**Hand-over after the visit: floor-standing six-axis robot arm, heavy class**

The buyer builds handling cells for press shops and foundries and sells them through dealers. It wants its own six-axis arm for heavy parts, 1,000 a year. We build machinery in our own shop. We have no gear grinder, and very large parts can only be machined on a router, in light cuts.

**Work**
- 210 kg at the tool flange. The load's centre is up to 200 mm ahead of the flange and 150 mm off its axis.
- Reach 2,700 mm, from the turning axis to the wrist centre.
- At least 75°/s on the three main axes, 90°/s on the next two and 160°/s on the last.
- No dead sector round the base. The wrist must tilt 110° each way and roll 300° each way.

**Fitting in**
- Tool flange to ISO 9409-1-160-6-M10.
- The foot stands on a plate 1,100 mm square, with M24 anchors. Connections may overhang at the rear.
- At most 1,400 kg, because of the dealers' lifting gear.
- The buyer has its own control cabinet: 400 V servo outputs, 24 V for brakes, RS-422 data. Its leads end in one size 24 B power plug and one 12-pin M23 data plug. The motors' ratings may add up to 22 kW.

**Surroundings**
- Dust, oil mist and splashing water, IP65, up to 55 °C.

**Dealers**
- Their fitters work on site with hand tools. They must be able to find each axis's zero again, and to put an arm back to work after a full-speed run into its end of travel, without taking the arm apart.

**Cost**
- Works cost should be about 28,000 dollars.

The designer's answer:

**What 210 kg at 2.7 m asks of the joints**

1. **Link lengths.** The shoulder stands 350 mm ahead of the turning axis and 750 mm up. The link arm is 1,250 mm and the forearm 1,100 mm, so the wrist centre reaches 2,700 mm. The flange is 230 mm further out.

2. **Load cases.** The load weighs 2.06 kN. The worst pose is stretched level, with the load 200 mm ahead of the flange.
   - A2 (shoulder): 2.06 × 2.78 = 5.7 kN m. The arm adds about 4.4, which makes 10.1.
   - A3 (elbow): 2.06 × 1.53 = 3.2 kN m, and about 0.7 from the arm.
   - A4 and A5: the load is √(430² + 150²) = 455 mm off axis, so 0.94 kN m before the hand's own weight.
   - A6: 2.06 × 0.15 = 0.31 kN m.

**Holding the arm up without a giant shoulder drive**

3. **A counterbalance, not a larger A2 drive.** 10.1 kN m is more than a 7 kN m reducer is rated for, and a larger motor would be unique to this axis. I pull on a heel of the link arm with an oil cylinder backed by gas accumulators. Bore 70 and rod 35 give 2,886 mm². At 136 bar that is 39 kN, on a lever of 200 mm with the link level, so 7.8 kN m. A2 keeps about 2.3 kN m. Upright, the pull passes almost through the axis, and A2 holds forearm and load alone, 3.9 kN m. The most comes with an empty gripper, the link level and the forearm folded back: the arm then weighs in with only about 3.1 kN m, and the drive holds the other 4.7. After a quick stroke the warm gas pulls with 53 kN, which leaves it 53 × 0.2 − 3.1 = 7.5, over its rated 5.7. The gas charge must come down; by how much is to be worked out for 55 °C.
   The heel pin is 50 mm thick. In a quick stroke it sees 53 kN at 23 mm, or 99 MPa.

4. **Two motor sizes for six axes.** Three 5 kW and three 2.3 kW motors add up to 21.9 kW. All joints have cycloidal reducers with their own main bearings, so the castings need no seats for joint bearings, except at A5, where a second bearing steadies the hand on the belt side.

| Axis | Ratio | Static need, kN m | Rated, kN m | Speed |
|---|---|---|---|---|
| A1 | 208 | none | 3.1 | 86°/s |
| A2 | 211 | 4.7, warm gas 7.5 | 5.7 | 84°/s |
| A3 | 211 | 3.9 | 4.9 | 84°/s |
| A4 | 171 | 0.94 | 1.25 | 100°/s |
| A5 | 161 | 0.94 | 1.25 | 110°/s |
| A6 | 97 | 0.31 | 0.6 | 184°/s |

   On A2 the motor governs: 32 N m × 211 × 0.85 = 5.7 kN m. On the others the reducer does. A1 only accelerates. At its 7.8 kN m peak and an estimated 3,700 kg m² it reaches full speed in about 0.7 s, to be tested.

**A base that turns past a full circle**

5. **Cables through the middle.** A loop round the outside would have to wind round the base for more than a full turn. The A1 reducer is therefore hollow, with a tube of 80 mm bore inside. Its motor stands on the column, beside the cables, and drives a 96-tooth gear from a 24-tooth pinion. We cannot grind gears, so both are finish-hobbed in tempered 42CrMo4. The A1 peak puts only 7,800/208/0.036 = 1.0 kN on teeth 30 mm wide, or 545 MPa on flanks that bear 720.

6. **A trailing stop.** A fixed stop would leave a dead sector. A loose block in a curved groove, pushed by a pin on the column, gives ±185°. The drive's peak puts 26 kN on the 40 mm pin at 60 mm, or 248 MPa, under the 345 of its steel at that thickness. A crash bends it, and it is renewed. But full speed brings ½ × 3,700 × 1.5² = 4.2 kJ, and the pin yields right through at 345 × 40³/6 = 3.7 kN m, so it would fold by about 65° and could slip off the block. It must be thicker; its size, and the harder blow on its seat in the column, on the A1 reducer and on the base, have to be worked out. Even a 60 mm pin, 10 mm wider each way at 300 mm from the axis, takes only 2° off each end of the turn.

**Where iron, where aluminium**

7. **Base, column and link arm in ductile iron.** They carry the largest moments. Aluminium has under half the stiffness, and welded boxes would need stress relief and more labour. The link arm is a D-shaped tube with a 10 mm wall and 14 mm ribs. The A2 reducer holds it by 18 M16 on a 245 circle. The 16 kN m peak asks 131 kN of friction, and 18 × 80 kN × 0.12 gives 173.

8. **Forearm and wrist in aluminium A356**, because every kilogram there loads A2 and A3.

9. **Anchors.** The A2 peak and the cylinder's pull make 24 kN m at the shoulder. Of eight M24 on a 920 circle, the worst-placed sees about 13 kN from that moment.

**A wrist without wires**

10. **Wrist motors behind the elbow.** They weigh 34.5 kg together. At the wrist they would add 34.5 × 9.81 × 1.445 = 0.49 kN m to A3, nearly half of what is left of its rated torque. Three concentric tubes carry the drives forward: 45, 30 and 20 mm outside. Their front hexagons slide, because the forearm grows more than steel.

11. **Fork and belts.** A5 and A6 go through bevel gears and toothed belts in one cheek of the fork. The 19 N m peak pulls a belt with 620 N. Belts 20 and 15 mm wide bear about 1,050 and 750 N. With no wire past A4, the wrist rolls ±350° and tilts ±125°.

**Crashes and zeroing, with hand tools**

12. **End stops that fold.** At full speed the load alone brings ½ × 210 × 4.08² = 1.7 kJ to the A2 stop; with arm and rotor I estimate 3.2 to 3.9 kJ. No rubber block that fits takes that. Each stop of A2 and A3 is a thin disc buffer on a mild-steel cup with a 2.5 mm wall. The cup folds, is unscrewed by hand and is replaced. The A2 cup should take about 3.8 kJ in 30 mm, to be tested. The upper estimate asks for 30 × 3.9/3.8 = 31 mm, and the load still sinks while the cup folds. So the cup must be made longer than that sum says, with stroke over for the guesses, which costs A2 a little travel.

13. **Zeroing.** Each axis has a gauge cartridge. Its pin drops into a notch in the neighbouring link, except on A3, where the forearm still lacks the notch.

**Cables, hoses and oil**

14. Two boxes behind the foot take the cabinet's plugs. One holds the board that reads the six resolvers. The harness rises on the A1 axis, where 620 mm take the twist, about 300° a metre of the 370 that the resolver cables bear. It then runs in conduit outside the shoulder, up the link arm and over the elbow. An earth conductor bridges A1 to A3. The A4 reducer is sealed for life; the other gear rooms have filler and drain plugs. A hose leads the A1 drain to the side of the foot.

**Making, at 1,000 a year**

- Large castings: sand cast with 3 mm stock, then faced and bored on the router in light cuts.
- Aluminium castings: sand cast round cores and milled.
- Shafts, hubs and pins: turned. The fast-running seal tracks are hardened and ground.
- Drive tubes: sawn from precision tube, with hexagons cut on the ends.
- Boxes and counterbalance casing: sawn from extrusions, with the screw or tie-rod channels in the section.
- Sheet covers, flat plates and straps: laser cut. The base band is spun and slit into halves.
- Bought: motors, reducers, bevel gears, bearings, belts, accumulators, seals, connectors, clamps.

**Assembly**

1. Fit cable tube, drain hose, trailing stop and band to the base.
2. Screw the A1 reducer under the column, and lower both on to the base.
3. Fit the A2 reducer, both column motors, the end stops and the guard.
4. Hang the link arm on the A2 output.
5. Build the forearm on a bench with belts, motors and drive tubes, then mount it.
6. Build the wrist on a bench, engage the three tubes, and screw it on.
7. Pin in the counterbalance and charge it.
8. Fit boxes, harness and covers. Fill with oil, and zero the axes.

For service, the band comes off in halves to reach the stop pin, and windows between the wrist motors give access to their belts.

**Check against the brief**

- Payload and its offset: met for static torque on every axis, as tabled, except on A2 with warm gas and an empty gripper, until the charge is lower. Acceleration, and the tilting moments on the reducers' bearings, to be tested.
- Reach 2,700 mm: met.
- Speeds: met, 84°/s at the slowest main axis, then 100, 110 and 184. Lifting the full load at arm's length at that speed takes 3.9 × 1.47 = 5.7 kW on A3, and driving the empty arm down against the counterbalance up to 7.5 × 1.47 = 11 kW on A2 with warm gas. Both are more than a 5 kW motor gives for long, so the pauses they need have to be worked out, and the duty cycle tested.
- No dead sector: met, 370° of turn, or 366° with a 60 mm pin. Tilt ±125° and roll ±350°: met.
- Tool flange: met, six M10 on a 160 mm circle. Foot: met, 952 mm across its flats on the 1,100 mm plate.
- Mass: met, 1,267 kg of 1,400.
- Motor ratings: met, 21.9 kW of 22. Cabinet plugs: met, with one size 24 B and one 12-pin M23 socket.
- IP65 and 55 °C: to be tested. Servo motors are mostly rated at 40 °C, so the maker must give their torque at 55.
- Zeroing on site: missed on A3 until the forearm gets its notch, met on the other five axes.
- Crash repair on site: missed on A1 until its pin is thicker, and then to be tested. To be tested on A2, with the longer cup, and on A3, with one case missed, see below. Missed on A5, which has only 10 mm rubber pads, not sized for a full-speed blow. It needs small folding cups sized for that, at the cost of some of the 15° of tilt it has to spare. A4 and A6 have software limits and no hard stops.
- Cost: not shown against the 28,000 dollars; quotes and shop hours have to be added up. It is served by two motor sizes, the counterbalance, hobbed A1 gears and plain folding stops.
- 1,000 a year: not shown. The router's hours for 3,000 iron castings have to be worked out.

**Weak spots still open**

- Soft bar can use up what stroke the longer A2 cup has to spare, so one cup of each lot of bar is crushed.
- The conduits over shoulder and elbow bend tightly at the ends of travel. They are wear parts, but their bends must be checked against the least radius of conduit and cables, and the loops lengthened if they fall short.
- The castings have some sharp inside corners, which the pattern maker should round.

**Ends of travel still to be redrawn**

With A3 folded fully, the wrist can touch the link arm before the cup has taken a full-speed blow. The controller must slow A3 there and keep the belt cover turned away. With its zero lost it cannot, so the folded stop must also come sooner, by an angle to be worked out.

The model that follows still has the thin A1 pin, the short A2 cups, the late A3 stop and the A5 pads, and lacks the A3 notch. All five hold up its release, because a dealer could not surely put a crashed arm back to work. So does the gas charge, until it is low enough for A2.

design.py (build123d, millimetres) builds the pieces and their assembly, and ends with product, the parts list, where each made piece names the folder of its shop programs. Its other words: bodies: what moves as one, the first standing still; joins: how the copies of a body hold; joints: a tree, each at 0 in the pose drawn; stops: copies that meet at the end of a range; loops: pins that close a linkage; couples: gears, screws, belts and cables; followers: pushed along until they touch; order: each copy with the way it comes from, and how far; show: about six seconds of the product at work; stands: false if it is held, hung or bolted down; mounted: what a wall, door or bench holds; pushed: stays until it is moved on; yearly: how many are made in a year; spec: the ratings, loads, sizes and flows of such a product; drives: what moves each axis; tools: tool points with their payload; harnesses: wires and cables with their ends, holds and runs, cut to length; tolerances: datums, sizes and fits that matter, by piece. Part 1 of 5:

FILE: design.py
"""Six-axis floor robot, 210 kg payload, 2,700 mm reach.

Each link has its own frame: x forward, y to the robot's left, z up, with the link arm upright and the forearm level.
"""

import math
from bisect import bisect
from collections import namedtuple
from contextlib import contextmanager
from dataclasses import dataclass
from functools import cache
from itertools import accumulate

from build123d import *


# ---------------------------------------------------------------- Axes
SHOULDER_X, SHOULDER_Z = 350, 750
LINK_LENGTH = 1250
FOREARM_LENGTH, FOREARM_Z = 1100, -55
FLANGE_X = 230
POSE = {"A1": 18, "A2": -32, "A3": 141, "A4": 80, "A5": -38, "A6": 0}  # A2 from upright, A3 from stretched
RANGE = {"A1": (-185, 185), "A2": (-56, 90), "A3": (-119, 155), "A4": (-350, 350), "A5": (-125, 125), "A6": (-350, 350)}

# ---------------------------------------------------------------- Shop standards
# The three iron castings are too large for the mill, so the router stands in for a boring mill, in light cuts
STOCK = 3  # left on a casting's machined faces
PLAY = 0.04  # comes off a spigot or journal
TIGHT = 0.04  # goes on a pressed pin
BOND = 0.03  # room for retaining compound round a bearing ring
K5, K6 = 0.01, 0.012  # goes on the seat of a bearing ring that turns
H5 = 0.01  # comes off the seat of a bearing ring that floats
P6 = 0.02  # goes on the seat of a keyed hub, so that its grip takes the reversals
PITCH = {3: 0.5, 4: 0.7, 5: 0.8, 6: 1, 8: 1.25, 10: 1.5, 12: 1.75, 16: 2, 20: 2.5, 27: 2, 78: 1.5}
FINE = 1.5  # pitch of oil ports
RELIEF_R, SEAL_LEAD = 2, (1.5, 4)  # a loaded thread's relief; the 20 degree cone that a seal's lip climbs
RING_LEAD = {"lead": 1, "lead_length": 3}  # the 18 degree cone that an O-ring enters a bore by, with its edges rounded (ISO 3601-2)
Clip = namedtuple("Clip", "thickness groove_d groove_width rim")
SHAFT_CLIPS = {14: Clip(1, 13.4, 1.1, 2.1), 15: Clip(1, 14.3, 1.1, 2.2), 25: Clip(1.2, 23.9, 1.3, 3)}  # DIN 471
BORE_CLIPS = {24: Clip(1.2, 25.2, 1.3, 2.6), 35: Clip(1.5, 37, 1.6, 3.4), 52: Clip(2, 55, 2.15, 4.7)}  # DIN 472
Key = namedtuple("Key", "width length depth hub_depth")
HUB_KEY, TUBE_KEY, REDUCER_KEY = Key(5, 18, 3, 2.3), Key(4, 18, 2.5, 1.8), Key(5, 36, 3, 2.3)  # DIN 6885 A
WASHERS = {8: (8.4, 16, 1.6), 10: (10.5, 20, 2), 12: (13, 24, 2.5)}  # ISO 7089
CONTACT_WASHER = (6.4, 11, 0.7)  # DIN 6798 A, pressed flat
BONDED_SEALS, BONDED_SEAL = {14: (14.7, 22), 18: (18.7, 26)}, 1.5  # steel rings with a rubber lip, under screwed-in hydraulic parts
GAUGE_THREAD, GAUGE_TIP = 22, 2  # a zeroing cartridge's pin goes 8 further when the probe is screwed on

# ---------------------------------------------------------------- Bought drives
Ring = namedtuple("Ring", "count circle screw")
Reducer = namedtuple("Reducer", "d spigot length nose flange carrier case_ring carrier_ring input_d")
A1_GEAR = Reducer(440, 380, 135, 60, 35, 340, Ring(24, 412, 12), Ring(16, 280, 16), 150)
A2_GEAR = Reducer(395, 335, 135, 65, 35, 300, Ring(24, 367, 12), Ring(18, 245, 16), 60)
A3_GEAR = Reducer(325, 270, 130, 35, 30, 245, Ring(20, 298, 12), Ring(14, 185, 16), 60)
WRIST_GEAR = Reducer(215, 178, 70, 24, 18, 160, Ring(16, 197, 8), Ring(16, 134, 10), 82)
A6_GEAR = Reducer(183, 150, 66, 24, 16, 138, Ring(12, 167, 8), Ring(12, 122, 8), 50)
SPIGOT_LENGTH = 14
PILOT_D, PILOT_DEPTH = 70, 5
Motor = namedtuple("Motor", "square length flange pilot circle screw shaft shaft_length key rotor plug socket_span")
MAIN_MOTOR = Motor(192, 220, 16, 180, 215, 12, 32, 58, 10, 110, 40, 26)
WRIST_MOTOR = Motor(126, 190, 12, 110, 130, 8, 24, 50, 8, 72, 23, 22)
SIGNAL_PLUG, SOCKET_BACK, SOCKET_HEIGHT, SOCKET_REACH = 23, 48, 32, 30
Plug = namedtuple("Plug", "d length pitch conduit")
POWER_PLUGS, PLUG_THREAD, PLUG_NUT, PLUG_BEND = {40: Plug(46, 86, 1.5, 17), 23: Plug(28, 64, 1, 12)}, 6, 16, 24

# ---------------------------------------------------------------- Base
FOOT_R, FOOT_FLAT, DECK_Z, DECK_WALL = 484, 476, 100, 15
A1_FACE_Z = 190
PEDESTAL_TOP = 32
CONE_TOP, CONE_FOOT_R, BASE_RIB = (184, 184), 386, 14
BAND_R, BAND_TOP_R, BAND_TOP_Z, BAND_HOLE_R, SHEET = 428, 394, 310, 372, 2
BAND_HEM, BAND_PLAY, BAND_SEAM = 24, 0.3, 2
FLOOR_CIRCLE, ANCHOR_POCKET = 920, 60  # the pocket takes a 36 mm socket, 54 across
TUNNEL_HALF, TUNNEL_Z = 115, 84
STOP_R, STOP_TOP, STOP_DEPTH, STOP_WIDTH, STOP_TONGUE, STOP_PAD = 300, 225, 30, 44, 24, 40
STOP_HALF, STOP_TRAVEL = 10, 19  # degrees about A1
STOP_PIN_D, STOP_PIN_SEAT, STOP_PIN_FREE, STOP_GROOVE_Z, STOP_POST = 40, 64, 73, 24, 100
A1_GAUGE_R, A1_GAUGE_ANGLE, A1_NOTCH_Z, A1_DRAIN_R = 350, 115, 311, 105
BOX_WIDTH, BOX_HEIGHT, BOX_Y, BOX_Z, BOX_WALL = 220, 180, 113, 105, 3
MOTOR_BOX_LENGTH, RESOLVER_BOX_LENGTH, BOX_PLATE, BOX_LID = 160, 190, 6, 4
BOARD_SIZE, BOARD_HOLES, STANDOFF = (150, 100), (140, 90), 10

# ---------------------------------------------------------------- Column
DISC_R, DISC_Z, DISC, PLINTH_Z, COLUMN_WALL = 438, 316, 22, 400, 13
TOWER_IN, TOWER_OUT, TOWER_R, FLANK_R = 56, 265, 235, 2600
WELL_IN = -66
A2_FACE_Y, A2_MOTOR_Y = -75, 90
GEAR_MODULE, PINION_TEETH, CENTRE_TEETH, GEAR_WIDTH = 3, 24, 96, 30
A1_MOTOR_ANGLE = 150
TRUNNION_X, TRUNNION_Z, BALANCE_Y = -180, 670, -195
POCKET_X, POCKET_Y, POCKET_Z = -45, 262, 512  # pads for the fork pocket, which is screwed on for transport only
REAR_X = -378
SUPPLY_BOX, SUPPLY_BOX_Z = (120, 140, 70), 415

# ---------------------------------------------------------------- Link arm
HUB_R, HUB_IN, HUB_OUT = 215, -30, -138
HEAD_R, HEAD_OUT, A3_FACE_Y = 148, -305, -190
HUB_FLOOR = 28
HEEL_X, HEEL_Z = -212, -35
HEEL_R = 44  # lets the link lie across the router's table
LINK_WALL, LINK_PARTING, RIB = 10, -235, 14
# z, rear x, front x, y of the round back, y of the ribbed face
LINK_ROWS = [(-135, -40, 156, -375, -48), (20, -52, 218, -385, -52), (225, -64, 236, -398, -76), (430, -77, 210, -405, -124),
             (635, -92, 179, -403, -156), (840, -110, 153, -394, -175), (1045, -121, 133, -378, -183), (1250, -120, 120, -355, -190)]

# ---------------------------------------------------------------- End stops of A2 and A3: a buffer on a capped crush cup
Cup = namedtuple("Cup", "bore height stud stud_length")  # height: from the seat to the buffer's face
A2_CUP, A3_CUP = Cup(40, 62, 10, 17), Cup(30, 53, 8, 14)
CUP_WALL, CUP_FOOT, CAP_HEAD, CAP_STEP, CAP_SPIGOT = 2.5, 5, 5, 3, 2
BUFFER_D, BUFFER_BORE, BUFFER_HEIGHT, BUFFER_GAP = 50, 10, 8, 0.5

# ---------------------------------------------------------------- Counterbalance
DRUM_WIDTH, DRUM_HEIGHT, DRUM_CORNERS, DRUM_END, DRUM_PLATE = 240, 316, (67, 100), -350, 12
MANIFOLD_REAR, MANIFOLD_FRONT = -55, 35
CYLINDER_BORE, BARREL_D, BARREL_SCREW, ROD_D, ROD_SCREW, GUIDE_D = 70, 80, 78, 35, 27, 50
BARREL_LAND, RING_ROOM, BACK_UP_RING = 79, 2.7, 1.4  # the turned land that seals in the manifold, and the ring that shuts the gap behind its O-ring
ACCUMULATOR_D, ACCUMULATOR_Y, ACCUMULATOR_Z = 125, -52, 91
TIE_SPOTS, TIE_DEPTH, TIE_LENGTH = [(-104, 0), (74, -122), (74, 122)], 20, 340
EYE_SHANK, EYE_R, EYE_WIDTH, PISTON_LENGTH, ROD_LENGTH, ROD_THREAD = 95, 54, 39, 50, 528, 32
Pivot = namedtuple("Pivot", "bore d width outer_width track")
HEEL_BEARING, TRUNNION_BEARING = Pivot(50, 80, 40, 39, 62), Pivot(40, 62, 28, 22, 53)
SUPPORT_RING, TRUNNION_ROOT_D, TRUNNION_ROOT, TRUNNION_GAP, TRUNNION_DEPTH, TRUNNION_WAY = 3, 44, 35, 5.25, 20, 52
EYE_ROOM = SUPPORT_RING + HEEL_BEARING.width
BRACKET_Y, BRACKET_THICKNESS = BALANCE_Y - DRUM_WIDTH / 2 - TRUNNION_GAP, 25

# ---------------------------------------------------------------- Forearm
ARM_REAR, ARM_FRONT, ARM_WALL, MOTOR_PLATE = -232, 558, 13, 18
A3_MOTOR_Y, MOTOR_PITCH, ARM_OIL_ANGLE, ARM_PAD = 100, 176, 18, (-190, -250)
# x, y0, y1, z0, z1, fullness
ARM_ROWS = [(ARM_REAR - STOCK, -88, 88, -307, 197, 4), (-170, -89, 89, -305, 196, 3.8), (-50, -92, 92, -275, 176, 3.2),
            (60, -100, 100, -238, 142, 2.7), (170, -119, 119, -208, 104, 2.2), (300, -124, 124, -190, 82, 2),
            (ARM_FRONT + STOCK, -114, 114, -169, 59, 2)]
BULKHEAD_X, A6_BELT_X, A4_BELT_X = -172, -228, -198
BELT_PITCH, ARM_TEETH, ARM_BELT, WRIST_TEETH, A5_BELT, A6_BELT = 8, 32, 20, 24, 20, 15
Quill = namedtuple("Quill", "d bore flats end rear front")
A4_QUILL = Quill(45, 35, 41, 28, -95, 609.5)
A6_QUILL = Quill(30, 23, 27, 24, -130, 644.5)
A5_QUILL = Quill(20, 10, 17, 24, -170, 690)
# The shafts' rear hexagons are bonded in. The front ones slide as the forearm warms: they are hardened and ground, and packed with MoS2 paste.
# Their lash is 0.15, 0.11 and 0.04 arcmin at A5, A6 and A4.
HEXAGON_LEAD, HEXAGON_PLAY = 1.2, 0.01

# ---------------------------------------------------------------- Wrist, from its centre
A4_FACE_X, THROAT_X = -335, -135
A5_FACE_Y, TOP_CHEEK_Y, TOP_CHEEK_R = 106, 144, 100
BELT_CHEEK_Y, BELT_FLOOR_Y, BELT_RIM_Y, COVER_HEIGHT = -88, -100, -135, 32
SWING_Y, SWING_R, A6_FACE_X = -84, 108, 200
A6_LAY_X, A5_LAY_X, A6_BELT_Y, A5_BELT_Y = -252, -184, -113, -134
BEVEL_MODULE, BEVEL_TEETH, BEVEL_TOE, BEVEL_BACK = 2.5, 24, 23, 45
HUB_BORE, TUBE_SEAT, SHIM, CLIP_END, REDUCER_SOCKET = 14, 25, 0.5, 3, 42
PULLEY_WIDTH = 19
BELT_BACK, CORE_NOSE_X, CHEEK_BORE = 2.3, -157, 100
IDLER_TEETH, IDLER_THROW, A6_IDLER_X, A5_IDLER_X = 22, 8, -118, -80
A4_GAUGE_X, A5_GAUGE_X, A6_GAUGE_X, A4_GAUGE_ANGLE, A6_GAUGE_ANGLE, HOLDER = -328, 121, 202, -22.5, 30, 8

# ---------------------------------------------------------------- Harness clamps: bore, height of a half, span of the screws
Clamp = namedtuple("Clamp", "bore half span")
LOOM_CLAMP, HOSE_CLAMP, ELBOW_CLAMP, BRANCH_CLAMP, CLAMP_WIDTH = Clamp(34, 26, 52), Clamp(64, 40, 80), Clamp(39, 28, 60), Clamp(31, 20, 46), 30


# ================================================================ Planes and patterns
def up(z, x=0, y=0):
    return Plane((x, y, z), (1, 0, 0), (0, 0, 1))


def down(z, x=0, y=0):
    return Plane((x, y, z), (1, 0, 0), (0, 0, -1))


def left(y, x=0, z=0):
    return Plane((x, y, z), (1, 0, 0), (0, 1, 0))


def right(y, x=0, z=0):
    return Plane((x, y, z), (1, 0, 0), (0, -1, 0))


def front(x, y=0, z=0):
    return Plane((x, y, z), (0, 1, 0), (1, 0, 0))


def rear(x, y=0, z=0):
    return Plane((x, y, z), (0, 1, 0), (-1, 0, 0))


def moved(place, plane):
    return Plane(place * plane.location)


def flipped(plane):
    return Plane(plane.origin, plane.x_dir, -plane.z_dir)


def spun(plane, angle):
    return Plane(plane.location * Rot(0, 0, angle))


def polar(r, angle):
    return r * math.cos(math.radians(angle)), r * math.sin(math.radians(angle))


def circle_of(ring):
    return [polar(ring.circle / 2, (k + 0.5) * 360 / ring.count) for k in range(ring.count)]


def corners(width, height, *radius, x=0, y=0):
    return [(x + u * width / 2, y + v * height / 2, *radius) for u, v in ((-1, -1), (1, -1), (1, 1), (-1, 1))]


CENTRE = ((0, 0),)


def inset(points, by):
    """An anticlockwise outline with its sides moved inward, and its corner radii to suit."""
    out = []
    for a, b, c in zip(points[-1:] + points[:-1], points, points[1:] + points[:1]):
        u, v = (Vector(b[:2]) - Vector(a[:2])).normalized(), (Vector(c[:2]) - Vector(b[:2])).normalized()
        p = Vector(b[:2]) + Vector(-u.Y - v.Y, u.X + v.X) * (by / (1 + u.dot(v)))
        out.append((p.X, p.Y, *(max(r - math.copysign(1, u.cross(v).Z) * by, 2) for r in b[2:])))
    return out


def blends(points):
    """Start, middle and end of the arc at each corner (x, y, radius); a corner (x, y) is one point."""
    out = []
    for a, b, c in zip(points[-1:] + points[:-1], points, points[1:] + points[:1]):
        p = Vector(b[:2])
        if len(b) < 3:
            out.append((p,))
            continue
        u, v = (Vector(a[:2]) - p).normalized(), (Vector(c[:2]) - p).normalized()
        half = math.acos(u.dot(v)) / 2
        leg = b[2] / math.tan(half)
        out.append((p + u * leg, p + (u + v).normalized() * (b[2] / math.sin(half) - b[2]), p + v * leg))
    return out


def outline(points):
    arcs, edges = blends(points), []
    for arc, following in zip(arcs, arcs[1:] + arcs[:1]):
        if len(arc) == 3:
            edges.append(Edge.make_three_point_arc(*arc))
        if (arc[-1] - following[0]).length > 1e-5:
            edges.append(Edge.make_line(arc[-1], following[0]))
    return Wire(edges)


# ================================================================ Features, each built into the open BuildPart
CUT = Mode.SUBTRACT


def pad(plane, points, height, mode=Mode.ADD):
    extrude(plane * Face(outline(points)), amount=height, dir=plane.z_dir, mode=mode)


def drafted(plane, points, height, draft=2, mode=Mode.ADD):
    top = inset(points, abs(height) * math.tan(math.radians(draft)))
    loft([plane * Face(outline(points)), plane.offset(height) * Face(outline(top))], ruled=True, mode=mode)


def revolved(plane, points):
    """The solid of a half section (radius, height[, corner radius]) about the plane's normal."""
    return Solid.revolve(Plane.XZ * Face(outline(points)), 360, Axis.Z).moved(plane.location)


def lathe(plane, points, mode=Mode.ADD):
    revolve(moved(plane.location, Plane.XZ) * Face(outline(points)), Axis(plane.origin, plane.z_dir), mode=mode)


def boss(plane, d, height, mode=Mode.ADD, spots=CENTRE):
    with BuildSketch(plane) as sketch:
        with Locations(*spots):
            Circle(d / 2)
    extrude(sketch.sketch, amount=height, mode=mode)


def cone(plane, d, height, draft=2, mode=Mode.ADD):
    lathe(plane, [(0, 0), (d / 2, 0), (d / 2 - height * math.tan(math.radians(draft)), height), (0, height)], mode)


@dataclass
class Holes:
    """Drilled down from a plane. The depth is that of the full diameter, or of the thread."""
    plane: Plane
    spots: list
    d: float
    depth: float
    tapped: bool = False
    through: bool = False
    reamed: bool = False
    fine: bool = False
    rise: float = 0
    countersink: float = 0

    @property
    def pitch(self):
        return FINE if self.fine else PITCH[self.d]

    @property
    def drill(self):
        return round(self.d - self.pitch + 0.001, 1) if self.tapped else self.d - (0.2 if self.d < 13 else 0.5) * self.reamed

    @property
    def drilled(self):
        return self.depth + (0 if self.through else 3 * self.pitch if self.tapped else 2 * self.reamed)

    def solids(self):
        r, core = self.d / 2, self.drill / 2
        section = [(0, self.rise), (r, self.rise), (r, -self.depth)]
        if self.countersink:
            section[1:2] = (self.countersink / 2, 0), (r, r - self.countersink / 2)
        if self.drilled > self.depth:
            section += [(core, -self.depth), (core, -self.drilled)]
        section.append((0, -self.drilled - (0 if self.through else core / math.tan(math.radians(59)))))
        return [revolved(Plane(self.plane.location * Pos(*spot)), section) for spot in self.spots]


@dataclass
class Seat:
    """A round seat down from a plane, or a round facing. Metal stands `rise` above the plane; `cored` across is open already."""
    plane: Plane
    d: float
    depth: float = 0
    cored: float = 0
    lead: float = 0
    rise: float = 0
    spots: list = CENTRE
    lead_length: float = 0  # of a lead-in that is not at 45 degrees

    def solids(self):
        r, c, inner = self.d / 2, self.lead, 0 if self.depth else self.cored / 2
        mouth = [(0, 0), (r + c, 0), (r, -(self.lead_length or c))] if c else [(inner, self.rise), (r, self.rise)]
        return [revolved(Plane(self.plane.location * Pos(*spot)), mouth + [(r, -self.depth), (inner, -self.depth)]) for spot in self.spots]


class SpotFace(Seat):
    """The flat under a screw's head or a plug's sealing ring (DIN 3852)."""


@dataclass
class Pocket:
    """A milled pocket or facing with a given outline."""
    plane: Plane
    points: list
    depth: float = 0
    rise: float = 0
    rim: float = 0  # only so much inside the outline is metal

    def solids(self):
        face = self.plane.offset(self.rise) * Face(outline(self.points))
        return [Solid.extrude(face, self.plane.z_dir * -(self.rise + self.depth))]


@dataclass
class Undercut:
    """Cut down from a plane by a disc cutter that goes in through a bore: a circlip's groove, or a back facing."""
    plane: Plane
    d: float
    width: float
    bore: float

    def solids(self):
        return [revolved(self.plane, corners(self.d / 2, self.width, x=self.d / 4, y=-self.width / 2))]


@dataclass
class Broach:
    """A keyway toward +x, or a hexagon if it has no reach, along z."""
    z0: float
    z1: float
    width: float
    reach: float = 0

    def solids(self):
        points = corners(self.reach, self.width, x=self.reach / 2) if self.reach else hexagon(self.width)
        return [Solid.extrude(up(self.z0) * Face(outline(points)), (0, 0, self.z1 - self.z0))]


@dataclass
class Flats:
    """Two flats for a spanner, toward +y and -y."""
    across: float
    z0: float
    z1: float

    def solids(self):
        return [Solid.extrude(up(self.z0) * Face(outline(corners(self.across, self.across, y=side * self.across))), (0, 0, self.z1 - self.z0)) for side in (-1, 1)]


def machine(*features):
    if features:
        add([solid for feature in features for solid in feature.solids()], mode=CUT)


def hexagon(flats):
    return [polar(flats / math.sqrt(3), 60 * k) for k in range(6)]


def faced(plane, d, cored=0, rise=STOCK + 1):
    return Seat(plane, d, cored=cored, rise=rise)


def tapped(plane, ring, depth, **more):
    return Holes(plane, circle_of(ring), ring.screw, depth, tapped=True, **more)


def clear(screw):
    return {3: 3.4, 4: 4.5, 5: 5.5, 6: 6.6, 8: 9, 10: 11, 12: 13.5, 16: 17.5}[screw]


def passing(plane, ring, depth):
    return Holes(plane, circle_of(ring), clear(ring.screw), depth, through=True)


def spot_faces(holes, d=22):
    return SpotFace(holes.plane, d, rise=STOCK + 1, spots=holes.spots)


def keyseat(d, z, key=HUB_KEY):
    return Pocket(front(d / 2, 0, z), corners(key.width - 0.02, key.length, key.width / 2 - 0.01), key.depth, rise=0.1)


def clip_groove(clip, z, way=1):
    """The groove whose flank at z lies toward what the circlip holds."""
    return clip.groove_d, *sorted((z, z + way * clip.groove_width))


def set_screw_hole(d, bore, z, screw=6):
    return Holes(left(d / 2, 0, z), CENTRE, screw, (d - bore) / 2 + 1.5, tapped=True, through=True)


@dataclass
class Turned:
    """A turned piece along z from 0: its outside and inside as (diameter, up to z), and what is cut in it afterwards."""
    outside: list
    inside: list = ()
    cuts: list = ()
    grooves: list = ()  # (root diameter, from z, to z) in the outside
    threads: list = ()  # (diameter, from z, to z) on the outside
    edge: float = 0.5
    recesses: list = ()  # (root diameter, from z, to z) in the inside
    funnel: float = 0  # lead-in at the far end of the bore
    leads: list = ()  # (diameter, z, depth, length) of a cone in place of an outside edge
    reliefs: list = ()  # grooves with round corners

    @property
    def length(self):
        return self.outside[-1][1]

    def section(self):
        def side(steps):
            return [(d / 2, z) for (d, z1), z0 in zip(steps, [0] + [s[1] for s in steps]) for z in (z0, z1)]

        sharp = side(self.outside) + side(self.inside or [(0, self.length)])[::-1]
        points = []
        for a, b, c in zip(sharp[-1:] + sharp[:-1], sharp, sharp[1:] + sharp[:1]):
            u, v = Vector(b) - Vector(a), Vector(c) - Vector(b)
            lead = next((size for d, z, *size in self.leads if b == (d / 2, z)), None)
            if lead:
                points += [(b[0] + way.X * lead[0], b[1] + way.Y * lead[1]) for way in (-u.normalized(), v.normalized())]
            elif b[0] and u.cross(v).Z > 0 and min(u.length, v.length) > 0.7:
                mouth = self.funnel and b == (self.inside[-1][0] / 2, self.length)
                edge = self.funnel if mouth else min(self.edge, u.length / 2.5, v.length / 2.5)
                points += [tuple(Vector(b) - u.normalized() * edge)[:2], tuple(Vector(b) + v.normalized() * edge)[:2]]
            else:
                points.append(b)
        return points


def turn(piece):
    lathe(Plane.XY, piece.section())
    for root, z0, z1 in piece.grooves:
        lathe(Plane.XY, [(root / 2, z0), (root, z0), (root, z1), (root / 2, z1)], CUT)
    for root, z0, z1 in piece.reliefs:
        lathe(Plane.XY, [(root / 2, z0, RELIEF_R), (root, z0), (root, z1), (root / 2, z1, RELIEF_R)], CUT)
    for root, z0, z1 in piece.recesses:
        boss(up(z0), root, z1 - z0, CUT)
    machine(*piece.cuts)


Teeth = namedtuple("Teeth", "module count z0 z1 backlash")


def flank(module, count, backlash):
    """Radius and half angle of an involute tooth, from its root to its tip."""
    pitch = module * count / 2
    base, root, tip = pitch * math.cos(math.radians(20)), pitch - 1.25 * module, pitch + module

    def unwound(r):
        pressure = math.acos(min(base / r, 1))
        return math.tan(pressure) - pressure

    half = (math.pi * module / 2 - backlash) / (2 * pitch) + unwound(pitch)
    start = max(base, root)
    return [(r, math.degrees(half - unwound(r))) for r in [root] * (root < base) + [start, (start + tip) / 2, tip]]


def toothed(module, count, backlash, extra=0):
    """The outline of a spur gear with a tooth on +x; `extra` moves it outward."""
    side, edges = [(r + extra, a) for r, a in flank(module, count, backlash)], []
    for k in range(count):
        middle = 360 * k / count
        rising, falling = [polar(r, middle - a) for r, a in side], [polar(r, middle + a) for r, a in side[::-1]]
        edges += [Edge.make_three_point_arc(*rising[-3:]), Edge.make_line(rising[-1], falling[0]), Edge.make_three_point_arc(*falling[:3])]
        if len(side) > 3:
            edges += [Edge.make_line(*rising[:2]), Edge.make_line(*falling[-2:])]
        edges.append(Edge.make_line(falling[-1], polar(side[0][0], middle + 360 / count - side[0][1])))
    return Face(Wire(edges))


def hob(teeth):
    gaps = Face(Wire.make_circle(teeth.module * (teeth.count / 2 + 2)), [toothed(teeth.module, teeth.count, teeth.backlash).outer_wire()])
    extrude(up(teeth.z0) * gaps, amount=teeth.z1 - teeth.z0, dir=(0, 0, 1), mode=CUT)


def oval(x, y0, y1, z0, z1, n):
    """A section across x: n = 2 is an ellipse, 4 nearly square."""
    turns = [k * math.pi / 200 for k in range(401)]
    fine = [Vector(x, (y0 + y1) / 2 + (y1 - y0) / 2 * math.copysign(abs(math.sin(t)) ** (2 / n), math.sin(t)),
                   (z0 + z1) / 2 - (z1 - z0) / 2 * math.copysign(abs(math.cos(t)) ** (2 / n), math.cos(t))) for t in turns]
    run = [0, *accumulate(math.hypot((b.Y - a.Y) / (y1 - y0), (b.Z - a.Z) / (z1 - z0)) for a, b in zip(fine, fine[1:]))]
    spots = [(bisect(run, s := run[-1] * (k + 0.5) / 24) - 1, s) for k in range(24)]
    points = [fine[i] + (fine[i + 1] - fine[i]) * ((s - run[i]) / (run[i + 1] - run[i])) for i, s in spots]
    return Wire([Edge.make_spline(points, periodic=True, parameters=list(range(25)))])


def even(rows, count=14):
    """Rows at even steps, on curves that pass through the given ones and never overshoot them."""
    steps = [b[0] - a[0] for a, b in zip(rows, rows[1:])]
    rates = [[(v - u) / h for u, v in zip(a, b)] for a, b, h in zip(rows, rows[1:], steps)]
    slopes = [rates[0], *([2 * p * q / (p + q) if p * q > 0 else 0 for p, q in zip(a, b)] for a, b in zip(rates, rates[1:])), rates[-1]]
    out = []
    for i in range(count):
        s, k = i * sum(steps) / (count - 1), 0
        while k < len(steps) - 1 and s > steps[k]:
            s, k = s - steps[k], k + 1
        t, h = s / steps[k], steps[k]
        out.append([(1 + 2 * t) * (1 - t) ** 2 * a + t * (1 - t) ** 2 * h * p + t * t * (3 - 2 * t) * b + t * t * (t - 1) * h * q
                    for a, b, p, q in zip(rows[k], rows[k + 1], slopes[k], slopes[k + 1])])
    return out


def skin(rows, wall=0):
    return Solid.make_loft([oval(x, y0 + wall, y1 - wall, z0 + wall, z1 - wall, n) for x, y0, y1, z0, z1, n in even(rows)])


def edges_at(builder, axis, value):
    """The edges that lie in the plane across that axis."""
    return [e for e in builder.edges() if all(abs((e @ t).dot(axis.direction) - value) < 0.01 for t in (0, 0.3, 1))]


def seat_of(gear):
    """From a reducer's output face back to the face that its case is screwed to."""
    return gear.nose + gear.flange


def motor_ring(motor):
    return Ring(4, motor.circle, motor.screw)


def pulley_d(count):
    return round(BELT_PITCH * count / math.pi - 1.37, 1)


def clamp_holes(plane, clamp):
    return Holes(plane, [(-clamp.span / 2, 0), (clamp.span / 2, 0)], 6, 15, tapped=True)


def oil_port(plane, wall):
    return Holes(plane, CENTRE, 14, wall, tapped=True, through=True, fine=True, rise=2)


def earth_hole(plane):
    """The thread of an earth stud; the face round it is kept free of paint"""
    return Holes(plane, CENTRE, 8, 15, tapped=True)


def from_behind(holes, wall, thread=20):
    """Threads that no tool reaches in line from their seat: drill, tap and plug gauge come through the wall behind it"""
    back = flipped(holes.plane)
    way = [Holes(back.offset(wall), holes.spots, holes.d + 3, wall - thread)] if wall > thread else []
    return [*way, Holes(back.offset(thread), holes.spots, holes.d, thread, tapped=True, through=True)]


def gauge_hole(plane, wall):
    """The thread of a zeroing cartridge, whose pin goes right through to the next link."""
    return Holes(plane, CENTRE, 8, wall, tapped=True, through=True)


def notch(plane):
    """The cone that a cartridge's pin drops into, with the link upright, the forearm level and the other axes at 0."""
    return Holes(plane, CENTRE, 6, 0.5, rise=2)


def round_x(angle, r, x):
    """A plane that looks outward from the x axis, at an angle from +y."""
    return moved(Rot(angle, 0, 0), left(r, x))


def beside(seat, out, back=0, centre=(0, 0, 0)):
    """x and z of a point further out from the joint than a buffer's seat, and behind it."""
    spot = seat.origin - seat.z_dir * back + seat.y_dir * math.copysign(1, seat.y_dir.dot(seat.origin - Vector(centre))) * out
    return spot.X, spot.Z


# ================================================================ Base frame
def stop_arc(width, half, straight=0, *radius):
    """A band along the trailing stop's circle, about its own middle, with straight ends."""
    def side(r, way):
        ends = [Vector(polar(r, s * half)) + Vector(polar(straight, s * (half + 90))) for s in (-way, way)]
        first, last = [(end.X - STOP_R, end.Y, *radius) for end in ends]
        return [first, (r / math.cos(math.radians(half)) - STOP_R, 0, r), last]

    return side(STOP_R + width / 2, 1) + side(STOP_R - width / 2, -1)


BAND_SEATS = [moved(Rot(0, 0, 22.5 + 45 * k), front(BAND_R, 0, DECK_Z + BAND_HEM / 2 - 1)) for k in range(8)]
REGISTER_R, REGISTER_TOP = BAND_R - SHEET - BAND_PLAY, DECK_Z + BAND_HEM - 2
FLOOR_SPOTS = [polar(FLOOR_CIRCLE / 2, 45 + 90 * k + side) for k in range(4) for side in (-9, 9)]
FLOOR_SEAT_Z = 48
STOP_SWEEP = STOP_HALF + STOP_TRAVEL
STOP_PLATE_SPOTS = [(x - STOP_R, y) for side in (-36, 36) for x, y in (polar(STOP_R + side, a) for a in (-27, -9, 9, 27))]
STOP_PLATE_HOLES = Holes(up(STOP_TOP, STOP_R), STOP_PLATE_SPOTS, 12, 24, tapped=True)
EARTH_HOLE = earth_hole(up(DECK_Z - 3, -458, 135))
BOX_PLATE_HOLES = Holes(rear(-FOOT_FLAT, 0, 62), corners(2 * TUNNEL_HALF + 36, 28), 8, 14, tapped=True)
A1_NOTCH = up(A1_NOTCH_Z, *polar(A1_GAUGE_R, A1_GAUGE_ANGLE))
A1_DRAIN = oil_port(down(A1_FACE_Z - PEDESTAL_TOP, 0, -A1_DRAIN_R), PEDESTAL_TOP)
A1_DRAIN_SEAL = Seat(up(A1_FACE_Z, 0, -A1_DRAIN_R), 20, 1.9)
A1_OUTLET = oil_port(right(1 - FOOT_FLAT, 0, 30), 43)  # a hose leads the oil of A1 out to it
A1_OUTPUT_HOLES = passing(down(A1_FACE_Z - PEDESTAL_TOP), A1_GEAR.carrier_ring, PEDESTAL_TOP)
TUBE_D, TUBE_BORE = 90, 80
BASE_FLOOR_HOLES = Holes(down(0), FLOOR_SPOTS, 25, DECK_Z, through=True)  # for M24 anchors
BASE_DRAINS = Holes(up(DECK_Z), [polar(CONE_FOOT_R + 7, 10 + 45 * k) for k in range(8)], 7, DECK_WALL + 3, through=True)
BASE_BELOW = [faced(down(0), 2 * FOOT_R + 10, 860), Pocket(down(0, -465), corners(40, 330, 10), rise=STOCK + 1), faced(A1_OUTPUT_HOLES.plane, 312, 248),
              faced(A1_DRAIN.plane, 28)]
BASE_ABOVE = [faced(up(A1_FACE_Z + 5), 380, 330), Seat(up(A1_FACE_Z + 5), A1_GEAR.carrier, 5, cored=76, lead=1),
              Seat(up(A1_FACE_Z), TUBE_D, PEDESTAL_TOP + STOCK, cored=TUBE_D - 8, lead=1),
              A1_DRAIN_SEAL, faced(A1_NOTCH, 32), spot_faces(EARTH_HOLE, 20),
              Pocket(up(STOP_TOP, STOP_R), stop_arc(STOP_POST + 6, STOP_SWEEP, STOP_PAD + 33, 10), rise=STOCK + 1),
              Pocket(up(STOP_TOP, STOP_R), stop_arc(STOP_WIDTH + 0.6, STOP_SWEEP, STOP_PAD, 8), STOP_DEPTH)]
BAND_REGISTER = Seat(up(DECK_Z), 2 * REGISTER_R + 40, cored=2 * REGISTER_R, rise=BAND_HEM)
BASE_SPOT_FACES = Seat(up(FLOOR_SEAT_Z), ANCHOR_POCKET - 3, cored=25, rise=STOCK + 1, spots=FLOOR_SPOTS)
BASE_HOLES = [A1_OUTPUT_HOLES, STOP_PLATE_HOLES, BOX_PLATE_HOLES, EARTH_HOLE, A1_DRAIN, A1_OUTLET, notch(A1_NOTCH),
              Holes(down(0), [polar(FLOOR_CIRCLE / 2, a) for a in (45, 225)], 20, DECK_Z, through=True, reamed=True),  # locating pins
              *[Holes(seat.offset(-SHEET - BAND_PLAY), CENTRE, 6, 10, tapped=True) for seat in BAND_SEATS]]


def under_deck(lift=0):
    """Half section of the room under the base's cone."""
    under, ceiling = DECK_Z - DECK_WALL + lift, A1_FACE_Z - PEDESTAL_TOP - STOCK + lift
    return [(0, -STOCK), (436 + lift, -STOCK), (430 + lift, under, 14), (CONE_FOOT_R - 4, under, 30), (CONE_TOP[0] + 30, ceiling, 30), (0, ceiling)]


@cache
def base_casting():
    """A ribbed cone leads the tilting moment from the A1 seat straight down to the foot ring"""
    top, ledge, rim = A1_FACE_Z + 5 + STOCK, DECK_Z + STOCK, REGISTER_R + STOCK
    with BuildPart() as room:
        lathe(spun(Plane.XY, 10), under_deck())
        drafted(up(DECK_Z - 10, STOP_R), stop_arc(STOP_POST - 22, STOP_SWEEP, STOP_PAD + 14, 14), STOP_TOP - STOP_DEPTH - DECK_Z - 3)
        for angle in (0, *(22.5 + 45 * k for k in range(8))):
            side = moved(Rot(0, 0, angle), right(BASE_RIB / 2))
            pad(side, [(162, A1_FACE_Z), (166, 128, 30), (400, 28, 60), (445, 22), (445, A1_FACE_Z)], BASE_RIB, CUT)
        boss(up(30), ANCHOR_POCKET + 26, DECK_Z, CUT, FLOOR_SPOTS)
    with BuildPart() as base:
        lathe(spun(Plane.XY, 10), [
            (TUBE_D / 2 - 3, -STOCK), (FOOT_R, -STOCK), (FOOT_R - 2, 50, 26), (BAND_R + 9, ledge, 10), (rim, ledge), (rim - 0.6, REGISTER_TOP),
            (407, REGISTER_TOP), (405, DECK_Z, 5), (CONE_FOOT_R, DECK_Z, 8), (*CONE_TOP, 5), (182, top), (166, top), (165, A1_FACE_Z + STOCK),
            (TUBE_D / 2 - 3, A1_FACE_Z + STOCK)])
        drafted(up(DECK_Z - 1, STOP_R), stop_arc(STOP_POST + 9, STOP_SWEEP, STOP_PAD + 34, 18), STOP_TOP + STOCK - DECK_Z + 1)  # post of the trailing stop
        cone(A1_NOTCH.offset(DECK_Z - A1_NOTCH_Z), 36, A1_NOTCH_Z + STOCK - DECK_Z)
        add(room.part, mode=CUT)
        drafted(up(-STOCK, -FOOT_FLAT + 13), corners(38, 2 * TUNNEL_HALF + 76, 6), DECK_Z + STOCK - 2, 1)  # pad of the boxes
        drafted(up(52, -FOOT_FLAT + 38), corners(64, 2 * TUNNEL_HALF + 26, 6), DECK_Z - 54, 1)  # roof of the cable tunnel
        for k in range(4):
            drafted(spun(up(-STOCK), 90 * k), corners(40, 400, x=FOOT_FLAT + 20), DECK_Z + STOCK, 0 if k == 2 else -1.5, CUT)
        for spot in FLOOR_SPOTS:
            cone(up(FLOOR_SEAT_Z + STOCK, *spot), ANCHOR_POCKET - 1, DECK_Z - FLOOR_SEAT_Z + 1, -1.5, CUT)
        pad(front(-FOOT_R), [(-TUNNEL_HALF - 3, -STOCK), (TUNNEL_HALF + 3, -STOCK), (TUNNEL_HALF, TUNNEL_Z, 12), (-TUNNEL_HALF, TUNNEL_Z, 12)], 85, CUT)
    return base.part


def make_base_frame():
    with BuildPart() as base:
        add(base_casting())
        machine(BASE_DRAINS, *BASE_BELOW, BASE_FLOOR_HOLES, BASE_SPOT_FACES, BAND_REGISTER, *BASE_ABOVE, *BASE_HOLES)
    return base.part


# ================================================================ Rotating column
SHOULDER = Pos(SHOULDER_X, 0, SHOULDER_Z)
A1_SEAT = down(A1_FACE_Z + seat_of(A1_GEAR))
A1_MOTOR_SEAT = up(PLINTH_Z + 4, *polar(GEAR_MODULE * (PINION_TEETH + CENTRE_TEETH) / 2, A1_MOTOR_ANGLE))
GEAR_ROOM_Z = 372
A2_SEAT = right(A2_FACE_Y + seat_of(A2_GEAR), SHOULDER_X, SHOULDER_Z)
A2_MOTOR_SEAT = left(A2_MOTOR_Y, SHOULDER_X, SHOULDER_Z)
GUARD_R, GUARD_Y, GUARD_WIDTH, GUARD_ARC = 200, -22, 74, (-35, 90)
LUG_HALF, A2_STOP_R, A2_STOP_Y, A3_STOP_R, A3_STOP_Y = 25, 230, 1, 194, -152
A2_LUG_ANGLE, A2_LUG_HALF = 9.5, 7  # degrees about A2; the lug's faces are radial, so that they crush the cups along their axes
A2_BUFFERS = [moved(SHOULDER * Rot(0, RANGE["A2"][0] + A2_LUG_ANGLE - A2_LUG_HALF, 0), rear(A2_CUP.height + BUFFER_GAP, A2_STOP_Y, -A2_STOP_R)),
              moved(SHOULDER * Rot(0, RANGE["A2"][1] + A2_LUG_ANGLE + A2_LUG_HALF, 0), front(-A2_CUP.height - BUFFER_GAP, A2_STOP_Y, -A2_STOP_R))]
GUARD_SEATS = [moved(SHOULDER * Rot(0, angle, 0), up(GUARD_R, 0, 40)) for angle in (-17.5, 27.5, 72.5)]  # between the reducer's screws

WELL_SIDE = [(-285, 385), (88, 385), (88, 872, 40), (-115, 748, 400), (REAR_X + 8, 672, 45), (REAR_X + 8, 450, 45)]
WELL_OPENING = corners(280, 244, 34, x=-18)
# A lintel under the opening's front edge and a cove beside the tower carry the counterbalance's pull across the step between the two roofs
LINTEL, LINTEL_Z, WELL_COVE = COLUMN_WALL, 765, 16
LINTEL_X = A1_MOTOR_SEAT.origin.X + max(x for x, *_ in WELL_OPENING) + LINTEL / 2
FLANK_RIB_X, FLANK_RIB = -276, [(226, DISC_Z + 12), (276, DISC_Z + 12), (272, 640, 10), (256, 655), (247, 500)]  # upright, at the flank's rear edge
MOUTH = [(125, 575, 70), (535, 575, 168), (535, 908, 160), (235, 908, 170)]
PLINTH = [(-262, BRACKET_Y - STOCK, 70), (160, BRACKET_Y - STOCK, 90), (305, -170, 90), (305, 195, 50), (-280, 195, 30), (-280, -90, 200)]
TRUNNION_SEAT = right(2 * BALANCE_Y - BRACKET_Y, TRUNNION_X, TRUNNION_Z)
BRACKET_SEAT = right(BRACKET_Y, -60, 425)
BRACKET_HOLES = Holes(BRACKET_SEAT, [(x, z) for x in (-100, 0, 100) for z in (-5, 40)], 16, 28, tapped=True, through=True)
BRACKET_DOWELS = Holes(BRACKET_SEAT, [(-50, 18), (50, 18)], 12, BRACKET_HOLES.depth, through=True, reamed=True)
POCKET_HOLES = Holes(left(POCKET_Y, POCKET_X, POCKET_Z), corners(340, 44), 12, 23, tapped=True)
REAR_WINDOW = rear(REAR_X, 146, 580)
REAR_COVER_HOLES = Holes(REAR_WINDOW, corners(110, 110), 6, COLUMN_WALL + 1, tapped=True, through=True)
SUPPLY_BOX_HOLES = Holes(rear(REAR_X, 170, SUPPLY_BOX_Z), [(y, -SUPPLY_BOX[1] / 2 - 10) for y in (-35, 35)], 6, COLUMN_WALL + 1, tapped=True, through=True)
COLUMN_CLAMP = clamp_holes(left(-LOOM_CLAMP.half, 0, 725), LOOM_CLAMP)
COLUMN_EARTH = left(-40, -75, 690)
PLINTH_CLAMP = clamp_holes(spun(front(195, -20, PLINTH_Z + 52), 90), HOSE_CLAMP)
A1_OIL = [oil_port(up(PLINTH_Z - 1, x, -115), PLINTH_Z - 1 - GEAR_ROOM_Z) for x in (60, -60)]  # filler and vent
A2_OIL = [oil_port(left(A2_MOTOR_Y - 5, SHOULDER_X, SHOULDER_Z + z), 21) for z in (135, -135)]
COLUMN_OIL = A1_OIL + A2_OIL
A1_GAUGE = gauge_hole(up(DISC_Z + DISC, *polar(A1_GAUGE_R, A1_GAUGE_ANGLE)), DISC)
A2_NOTCH = right(A2_STOP_Y - BUFFER_D / 2, *beside(A2_BUFFERS[0], -20, 36, A2_SEAT.origin))
# Four M16 swivel eyes of 700 kg each go in here to lift the robot
LIFTING_HOLES = Holes(up(DISC_Z + DISC), corners(430, 690), 16, DISC, tapped=True, through=True)
STOP_SEAT = Seat(down(DISC_Z, -STOP_R), STOP_PIN_D, STOP_PIN_SEAT, lead=1)
STOP_SCREW = Holes(rear(-STOP_R - STOP_PIN_D, 0, DISC_Z + STOP_PIN_SEAT - STOP_GROOVE_Z), CENTRE, 8, STOP_PIN_D / 2 + 1, tapped=True, through=True, rise=2)
COLUMN_BELOW = [faced(A1_SEAT, 460, 366), Seat(A1_SEAT, A1_GEAR.spigot, 42, cored=372, lead=1),
                Seat(down(GEAR_ROOM_Z), 110, 12, cored=96, lead=1), STOP_SEAT]
COLUMN_ABOVE = [Pocket(A1_MOTOR_SEAT, corners(206, 206, 12), rise=STOCK + 1, rim=70), Seat(A1_MOTOR_SEAT, MAIN_MOTOR.pilot, 5, cored=90, lead=1),
                *map(spot_faces, A1_OIL)]
COLUMN_RIGHT = [faced(A2_SEAT, 403, 322), Seat(A2_SEAT, A2_GEAR.spigot, 37, cored=327, lead=1),
                faced(TRUNNION_SEAT, 104), Seat(TRUNNION_SEAT, TRUNNION_BEARING.d, TRUNNION_DEPTH, lead=1),
                Seat(TRUNNION_SEAT.offset(-TRUNNION_DEPTH), TRUNNION_WAY, 5),
                Pocket(right(BRACKET_Y, -35, 425), corners(420, 150, 12), rise=STOCK + 1)]
COLUMN_LEFT = [Pocket(A2_MOTOR_SEAT, corners(206, 206, 12), rise=STOCK + 1), Seat(A2_MOTOR_SEAT, MAIN_MOTOR.pilot, 5, cored=56, lead=1),
               Seat(A2_MOTOR_SEAT.offset(-5), 72, 13, cored=58, lead=1), *map(spot_faces, A2_OIL),
               *[Pocket(POCKET_HOLES.plane, corners(76, 110, 12, x=x), rise=STOCK + 1) for x in (-170, 170)]]
CLAMP_WALL, EARTH_WALL, LUG_WALL = COLUMN_CLAMP.plane.origin.Y - WELL_IN, COLUMN_EARTH.origin.Y - WELL_IN, 24
BUFFER_HOLES = [hole for seat in A2_BUFFERS for hole in from_behind(Holes(seat, CENTRE, A2_CUP.stud, LUG_WALL, tapped=True), LUG_WALL, LUG_WALL)]
COLUMN_HOLES = [tapped(A1_SEAT, A1_GEAR.case_ring, 24), tapped(A1_MOTOR_SEAT, motor_ring(MAIN_MOTOR), 22),
                tapped(A2_SEAT, A2_GEAR.case_ring, 24), tapped(A2_MOTOR_SEAT, motor_ring(MAIN_MOTOR), 26, through=True),
                BRACKET_HOLES, BRACKET_DOWELS, POCKET_HOLES, REAR_COVER_HOLES, SUPPLY_BOX_HOLES,
                PLINTH_CLAMP, *COLUMN_OIL, A1_GAUGE, notch(A2_NOTCH), LIFTING_HOLES, STOP_SCREW,
                *from_behind(COLUMN_CLAMP, CLAMP_WALL), *from_behind(earth_hole(COLUMN_EARTH), EARTH_WALL, EARTH_WALL),
                *BUFFER_HOLES, *[Holes(seat, CENTRE, 6, 12, tapped=True) for seat in GUARD_SEATS]]


def tower_side(lower):
    """The tower's outline from the side; its crest is lower toward the outer flank."""
    ahead, crest = SHOULDER_X + TOWER_R - lower / 10, SHOULDER_Z + TOWER_R - lower
    return [(-295, 300), (310, 300), (340, 425, 90), (ahead, 620, TOWER_R), (ahead, crest, TOWER_R - lower / 2),
            (215, crest, 300), (-120, 785 - lower, 500), (REAR_X, 700 - lower / 2, 50), (REAR_X, 420, 60)]


def tower(wall=0):
    """The shoulder housing with the crowned flank that falls away behind it; with a wall, the room inside."""
    with BuildPart() as body:
        loft([right(y) * Face(outline(inset(tower_side(lower), wall))) for y, lower in ((TOWER_IN + wall, 0), (TOWER_OUT + 10, 28))], ruled=True)
        boss(spun(front(-500, TOWER_OUT - FLANK_R, SHOULDER_Z), 90), 2 * (FLANK_R - wall), 1200, Mode.INTERSECT)
        fillet(body.faces().sort_by(Axis.Y)[-1].edges().sort_by(Axis.Z)[1:], 36 - wall)
        fillet(body.faces().sort_by(Axis.Y)[0].edges().sort_by(Axis.Z)[1:], 8)
    return body.part


@cache
def column_skin():
    with BuildPart() as plinth:
        pad(up(DISC_Z + 10), PLINTH, PLINTH_Z - DISC_Z - 10)
        fillet(edges_at(plinth, Axis.Z, PLINTH_Z), 16)
    with BuildPart() as well:
        pad(right(TOWER_IN + 5), WELL_SIDE, TOWER_IN + 5 - WELL_IN)
        fillet(ShapeList(edges_at(well, Axis.Y, WELL_IN)).sort_by(Axis.Z)[1:], 24)
    with BuildPart() as column:
        lathe(spun(up(DISC_Z), 180), [(0, 0), (DISC_R, 0), (DISC_R - 1, DISC, 12), (0, DISC)])
        add(tower())
        fillet([e for e in edges_at(column, Axis.Z, DISC_Z + DISC) if e.length < 1000], 20)
        pad(down(DISC_Z), corners(2 * DISC_R, 2 * DISC_R), 50, CUT)
        add([plinth.part, well.part])
        cone(flipped(STOP_SEAT.plane), 2 * STOP_PIN_D + 4, STOP_PIN_SEAT + 14, 3)
        cone(down(DISC_Z), 452, DISC_Z - A1_SEAT.origin.Z + STOCK)
        boss(A2_SEAT.offset(STOCK), 2 * GUARD_R, -40)
        boss(TRUNNION_SEAT.offset(STOCK), 96, -20)
        pad(BRACKET_SEAT.offset(STOCK), [(-128, -50), (175, -50), (125, 66, 25), (-128, 66, 25)], -STOCK - BRACKET_HOLES.depth)
        for x in (-170, 170):
            pad(POCKET_HOLES.plane.offset(STOCK), corners(50, 84, 14, x=x), -18)
        for seat in A2_BUFFERS:
            lug, root = [(-33, 0), (26, 0), (19, 18), (-28, 76), (-59, 55)], [(-62, -14), (26, 0), (19, 18), (-28, 76), (-80, 41)]
            for section, y, sunk in ((lug, A2_STOP_Y - BUFFER_D / 2, 12), (root, A2_SEAT.origin.Y + 4, 10)):
                pad(left(y), [(x, -z, 5) for x, z in (beside(seat, *corner, A2_SEAT.origin) for corner in section)], TOWER_IN + sunk - y)
            cone(flipped(seat).offset(LUG_WALL), 22, 40, -3, CUT)  # a square start for the drill
        pad(up(SHOULDER_Z + TOWER_R - 10, SHOULDER_X - 10, TOWER_IN + 24), corners(56, 28, 8), 18)  # pad on the crest
        pad(front(FLANK_RIB_X), FLANK_RIB, 16)
        pad(PLINTH_CLAMP.plane, corners(116, 40, 8, x=-8), -26)
    return column.part


@cache
def column_room():
    """The cored room in the tower, with the motor well, the rear window and the ways out for the cables."""
    with BuildPart() as room:
        add(tower(COLUMN_WALL))
        pad(right(TOWER_IN + 30), inset(WELL_SIDE, COLUMN_WALL), TOWER_IN + 30 - WELL_IN - COLUMN_WALL)
        pad(down(PLINTH_Z), corners(1000, 700), 100, CUT)
        pad(right(TOWER_OUT + 5), inset(MOUTH, -COLUMN_WALL), TOWER_OUT - TOWER_IN, CUT)
        boss(left(TOWER_IN, SHOULDER_X, SHOULDER_Z), 2 * TOWER_R - 6, A2_MOTOR_Y - TOWER_IN, CUT)
        pad(right(TOWER_OUT), corners(LINTEL, 200, 5, x=LINTEL_X, y=LINTEL_Z + 100), TOWER_OUT - WELL_IN, CUT)
        pad(A1_MOTOR_SEAT.offset(100), WELL_OPENING, 450)
        pad(rear(215, 136, SHOULDER_Z), corners(80, 104, 20), 90)
        pad(REAR_WINDOW.offset(5), corners(90, 90, 20), -40)
        boss(left(TOWER_IN - 5, PLINTH_CLAMP.plane.origin.X + HOSE_CLAMP.half, PLINTH_CLAMP.plane.origin.Z), 84, 40)
        pad(A1_MOTOR_SEAT.offset(STOCK), corners(196, 196, 16), -10, CUT)
        boss(TRUNNION_SEAT, 90, -40, CUT)
        pad(COLUMN_CLAMP.plane, corners(76, 40, 8), -35, CUT)
        boss(COLUMN_EARTH, 30, -20, CUT)
        for x in (-170, 170):
            pad(POCKET_HOLES.plane, corners(44, 80, 14, x=x), -36, CUT)
    return room.part


@cache
def column_underside():
    """The gear room and the pockets round it"""
    motor, ceiling = A1_MOTOR_SEAT.origin, GEAR_ROOM_Z - A1_SEAT.origin.Z
    with BuildPart() as pockets:
        drafted(up(DISC_Z - 1), inset(PLINTH, COLUMN_WALL + STOCK), PLINTH_Z - DISC_Z - 16)
        drafted(up(DISC_Z - 1, 0, 144), corners(600, 148, 20), PLINTH_Z - DISC_Z - 16)
        lathe(down(PLINTH_Z), [(0, 0), (212, 0), (216, 66), (228, 84), (228, 90), (0, 90)], CUT)
        drafted(down(PLINTH_Z, motor.X, motor.Y), corners(190, 190, 16), 30, mode=CUT)
        boss(flipped(STOP_SEAT.plane).offset(-2), 2 * STOP_PIN_D, 80, CUT)
        cone(flipped(STOP_SEAT.plane).offset(-1), STOP_PIN_D - 2 * STOCK, STOP_PIN_SEAT - 2, 1)
        boss(A1_MOTOR_SEAT, 118, -100, CUT)  # wall round the pinion
        lathe(flipped(A1_SEAT), [(0, -5), (187, -5), (184, ceiling, 6), (48, ceiling), (48, 125), (0, 125)])
        boss(A1_MOTOR_SEAT.offset(5), 94, -82.5)
    return pockets.part


@cache
def column_casting():
    with BuildPart() as column:
        add(column_skin())
        add([column_room(), column_underside()], mode=CUT)
        fillet([e for e in edges_at(column, Axis.Y, TOWER_IN) if abs(e.center().X - WELL_SIDE[1][0]) < 0.01], WELL_COVE)
        drafted(right(TOWER_OUT + 5), MOUTH, TOWER_OUT + 9 - A2_MOTOR_Y, 0.5, CUT)
        pad(A2_MOTOR_SEAT.offset(STOCK), corners(196, 196, 16), -10)
        lathe(A2_SEAT, [(0, 5), (164.5, 5), (164, -39, 2), (30, -39), (30, -80), (0, -80)], CUT)
    return column.part


def make_rotating_column():
    with BuildPart() as column:
        add(column_casting())
        machine(*COLUMN_BELOW, *COLUMN_ABOVE, *COLUMN_RIGHT, *COLUMN_LEFT, *COLUMN_HOLES)
    return column.part


# ================================================================ Link arm
A2_OUTPUT_HOLES = passing(right(A2_FACE_Y - HUB_FLOOR), A2_GEAR.carrier_ring, HUB_FLOOR)
A3_OUTPUT_HOLES = passing(right(A3_FACE_Y - HUB_FLOOR, 0, LINK_LENGTH), A3_GEAR.carrier_ring, HUB_FLOOR)
HEEL_SEAT, HEEL_DEPTH = right(BALANCE_Y + HEEL_BEARING.width / 2 + SUPPORT_RING, HEEL_X, HEEL_Z), 57
LINK_CLAMPS = [clamp_holes(right(-250, 85, 215), HOSE_CLAMP), clamp_holes(spun(right(-338, 5, 1066), -15), ELBOW_CLAMP)]
LINK_EARTH = Plane(LINK_CLAMPS[1].plane.location * Pos(-64, 0, -2))
A3_NOTCH = right(A3_STOP_Y - BUFFER_D / 2, *polar(A3_STOP_R - 8, 89))
EAR, EAR_R, GAUGE_GAP = 20, 13, 3
LINK_EARS = [moved(place, plane.offset(GAUGE_THREAD + GAUGE_TIP + GAUGE_GAP)) for place, plane in ((SHOULDER.inverse(), A2_NOTCH), (Pos(0, 0, LINK_LENGTH), A3_NOTCH))]
HEAD_CAP_HOLES = tapped(right(HEAD_OUT + 3, 0, LINK_LENGTH), Ring(3, 26, 6), 12)
LINK_INSIDE = [Seat(left(A2_FACE_Y + 5), A2_GEAR.carrier, 5, cored=170, lead=1), faced(left(A3_FACE_Y + 5, 0, LINK_LENGTH), 330, 130),
               Seat(left(A3_FACE_Y + 5, 0, LINK_LENGTH), A3_GEAR.carrier, 5, cored=130, lead=1)]
LINK_OUTSIDE = [spot_faces(A2_OUTPUT_HOLES, 27), faced(A3_OUTPUT_HOLES.plane, 224, 148), faced(HEEL_SEAT, 2 * HEEL_R + 6),
                Seat(HEEL_SEAT, HEEL_BEARING.bore, HEEL_DEPTH, lead=1), spot_faces(earth_hole(LINK_EARTH), 20)]
# Threads that jack the link off its reducers
JACKING_HOLES = [tapped(plane, Ring(3, 100, 8), 18, through=True) for plane in (A2_OUTPUT_HOLES.plane, A3_OUTPUT_HOLES.plane.offset(-4))]
LINK_HOLES = [A2_OUTPUT_HOLES, A3_OUTPUT_HOLES, HEAD_CAP_HOLES, *LINK_CLAMPS, earth_hole(LINK_EARTH),
              *[gauge_hole(ear, EAR) for ear in LINK_EARS], Holes(HEEL_SEAT.offset(-HEEL_DEPTH), CENTRE, 10, 19, tapped=True)]
# Cells between the ribs: (share of the width from the rear edge, z)
RIB_CELLS = [[(0, 235), (0.38, 235), (0.38, 345), (0.2, 400), (0, 372)], [(0.38, 235), (0.85, 190), (0.38, 325)],
             [(0.7, 202), (0.7, 120), (1, 40), (1, 170)], [(0.38, 325), (0.85, 190), (1, 170), (1, 435), (0.62, 420), (0.38, 345)],
             [(0.38, 345), (0.62, 420), (0.66, 470), (0.22, 470), (0.2, 400)],
             [(0, 372), (0.2, 400), (0.24, 560), (0, 560)], [(0.62, 420), (1, 435), (1, 585), (0.72, 585)],
             [(0.22, 470), (0.66, 470), (0.72, 585), (0.72, 850), (0.28, 850), (0.24, 560)],
             [(0, 560), (0.24, 560), (0.26, 720), (0, 720)], [(0.72, 585), (1, 585), (1, 730), (0.72, 730)],
             [(0, 720), (0.26, 720), (0.28, 870), (0, 870)], [(0.72, 730), (1, 730), (1, 870), (0.72, 870)],
             [(0.28, 850), (0.72, 850), (0.72, 940), (0.28, 940)], [(0.28, 940), (0.72, 940), (0.72, 1025), (0.28, 1025)],
             [(0, 870), (0.28, 870), (0.28, 1025), (0, 1025)], [(0.72, 870), (1, 870), (1, 1025), (0.72, 1025)]]
CORE_HOLES = [(48, 540), (24, 805)]
LINK_BACK = [(HUB_OUT + 22, -140), (-265, 25, 300), (-425, 280), (-420, 890), (-300, 1120, 200), (-250, 1260), (-500, 1260), (-500, -140)]
# A1 twists the upright link: a deck under the slope below the head carries that round the hose's oval window
LINK_DECK, HOSE_WINDOW = 18, corners(110, 86, 42, x=8, y=1003)
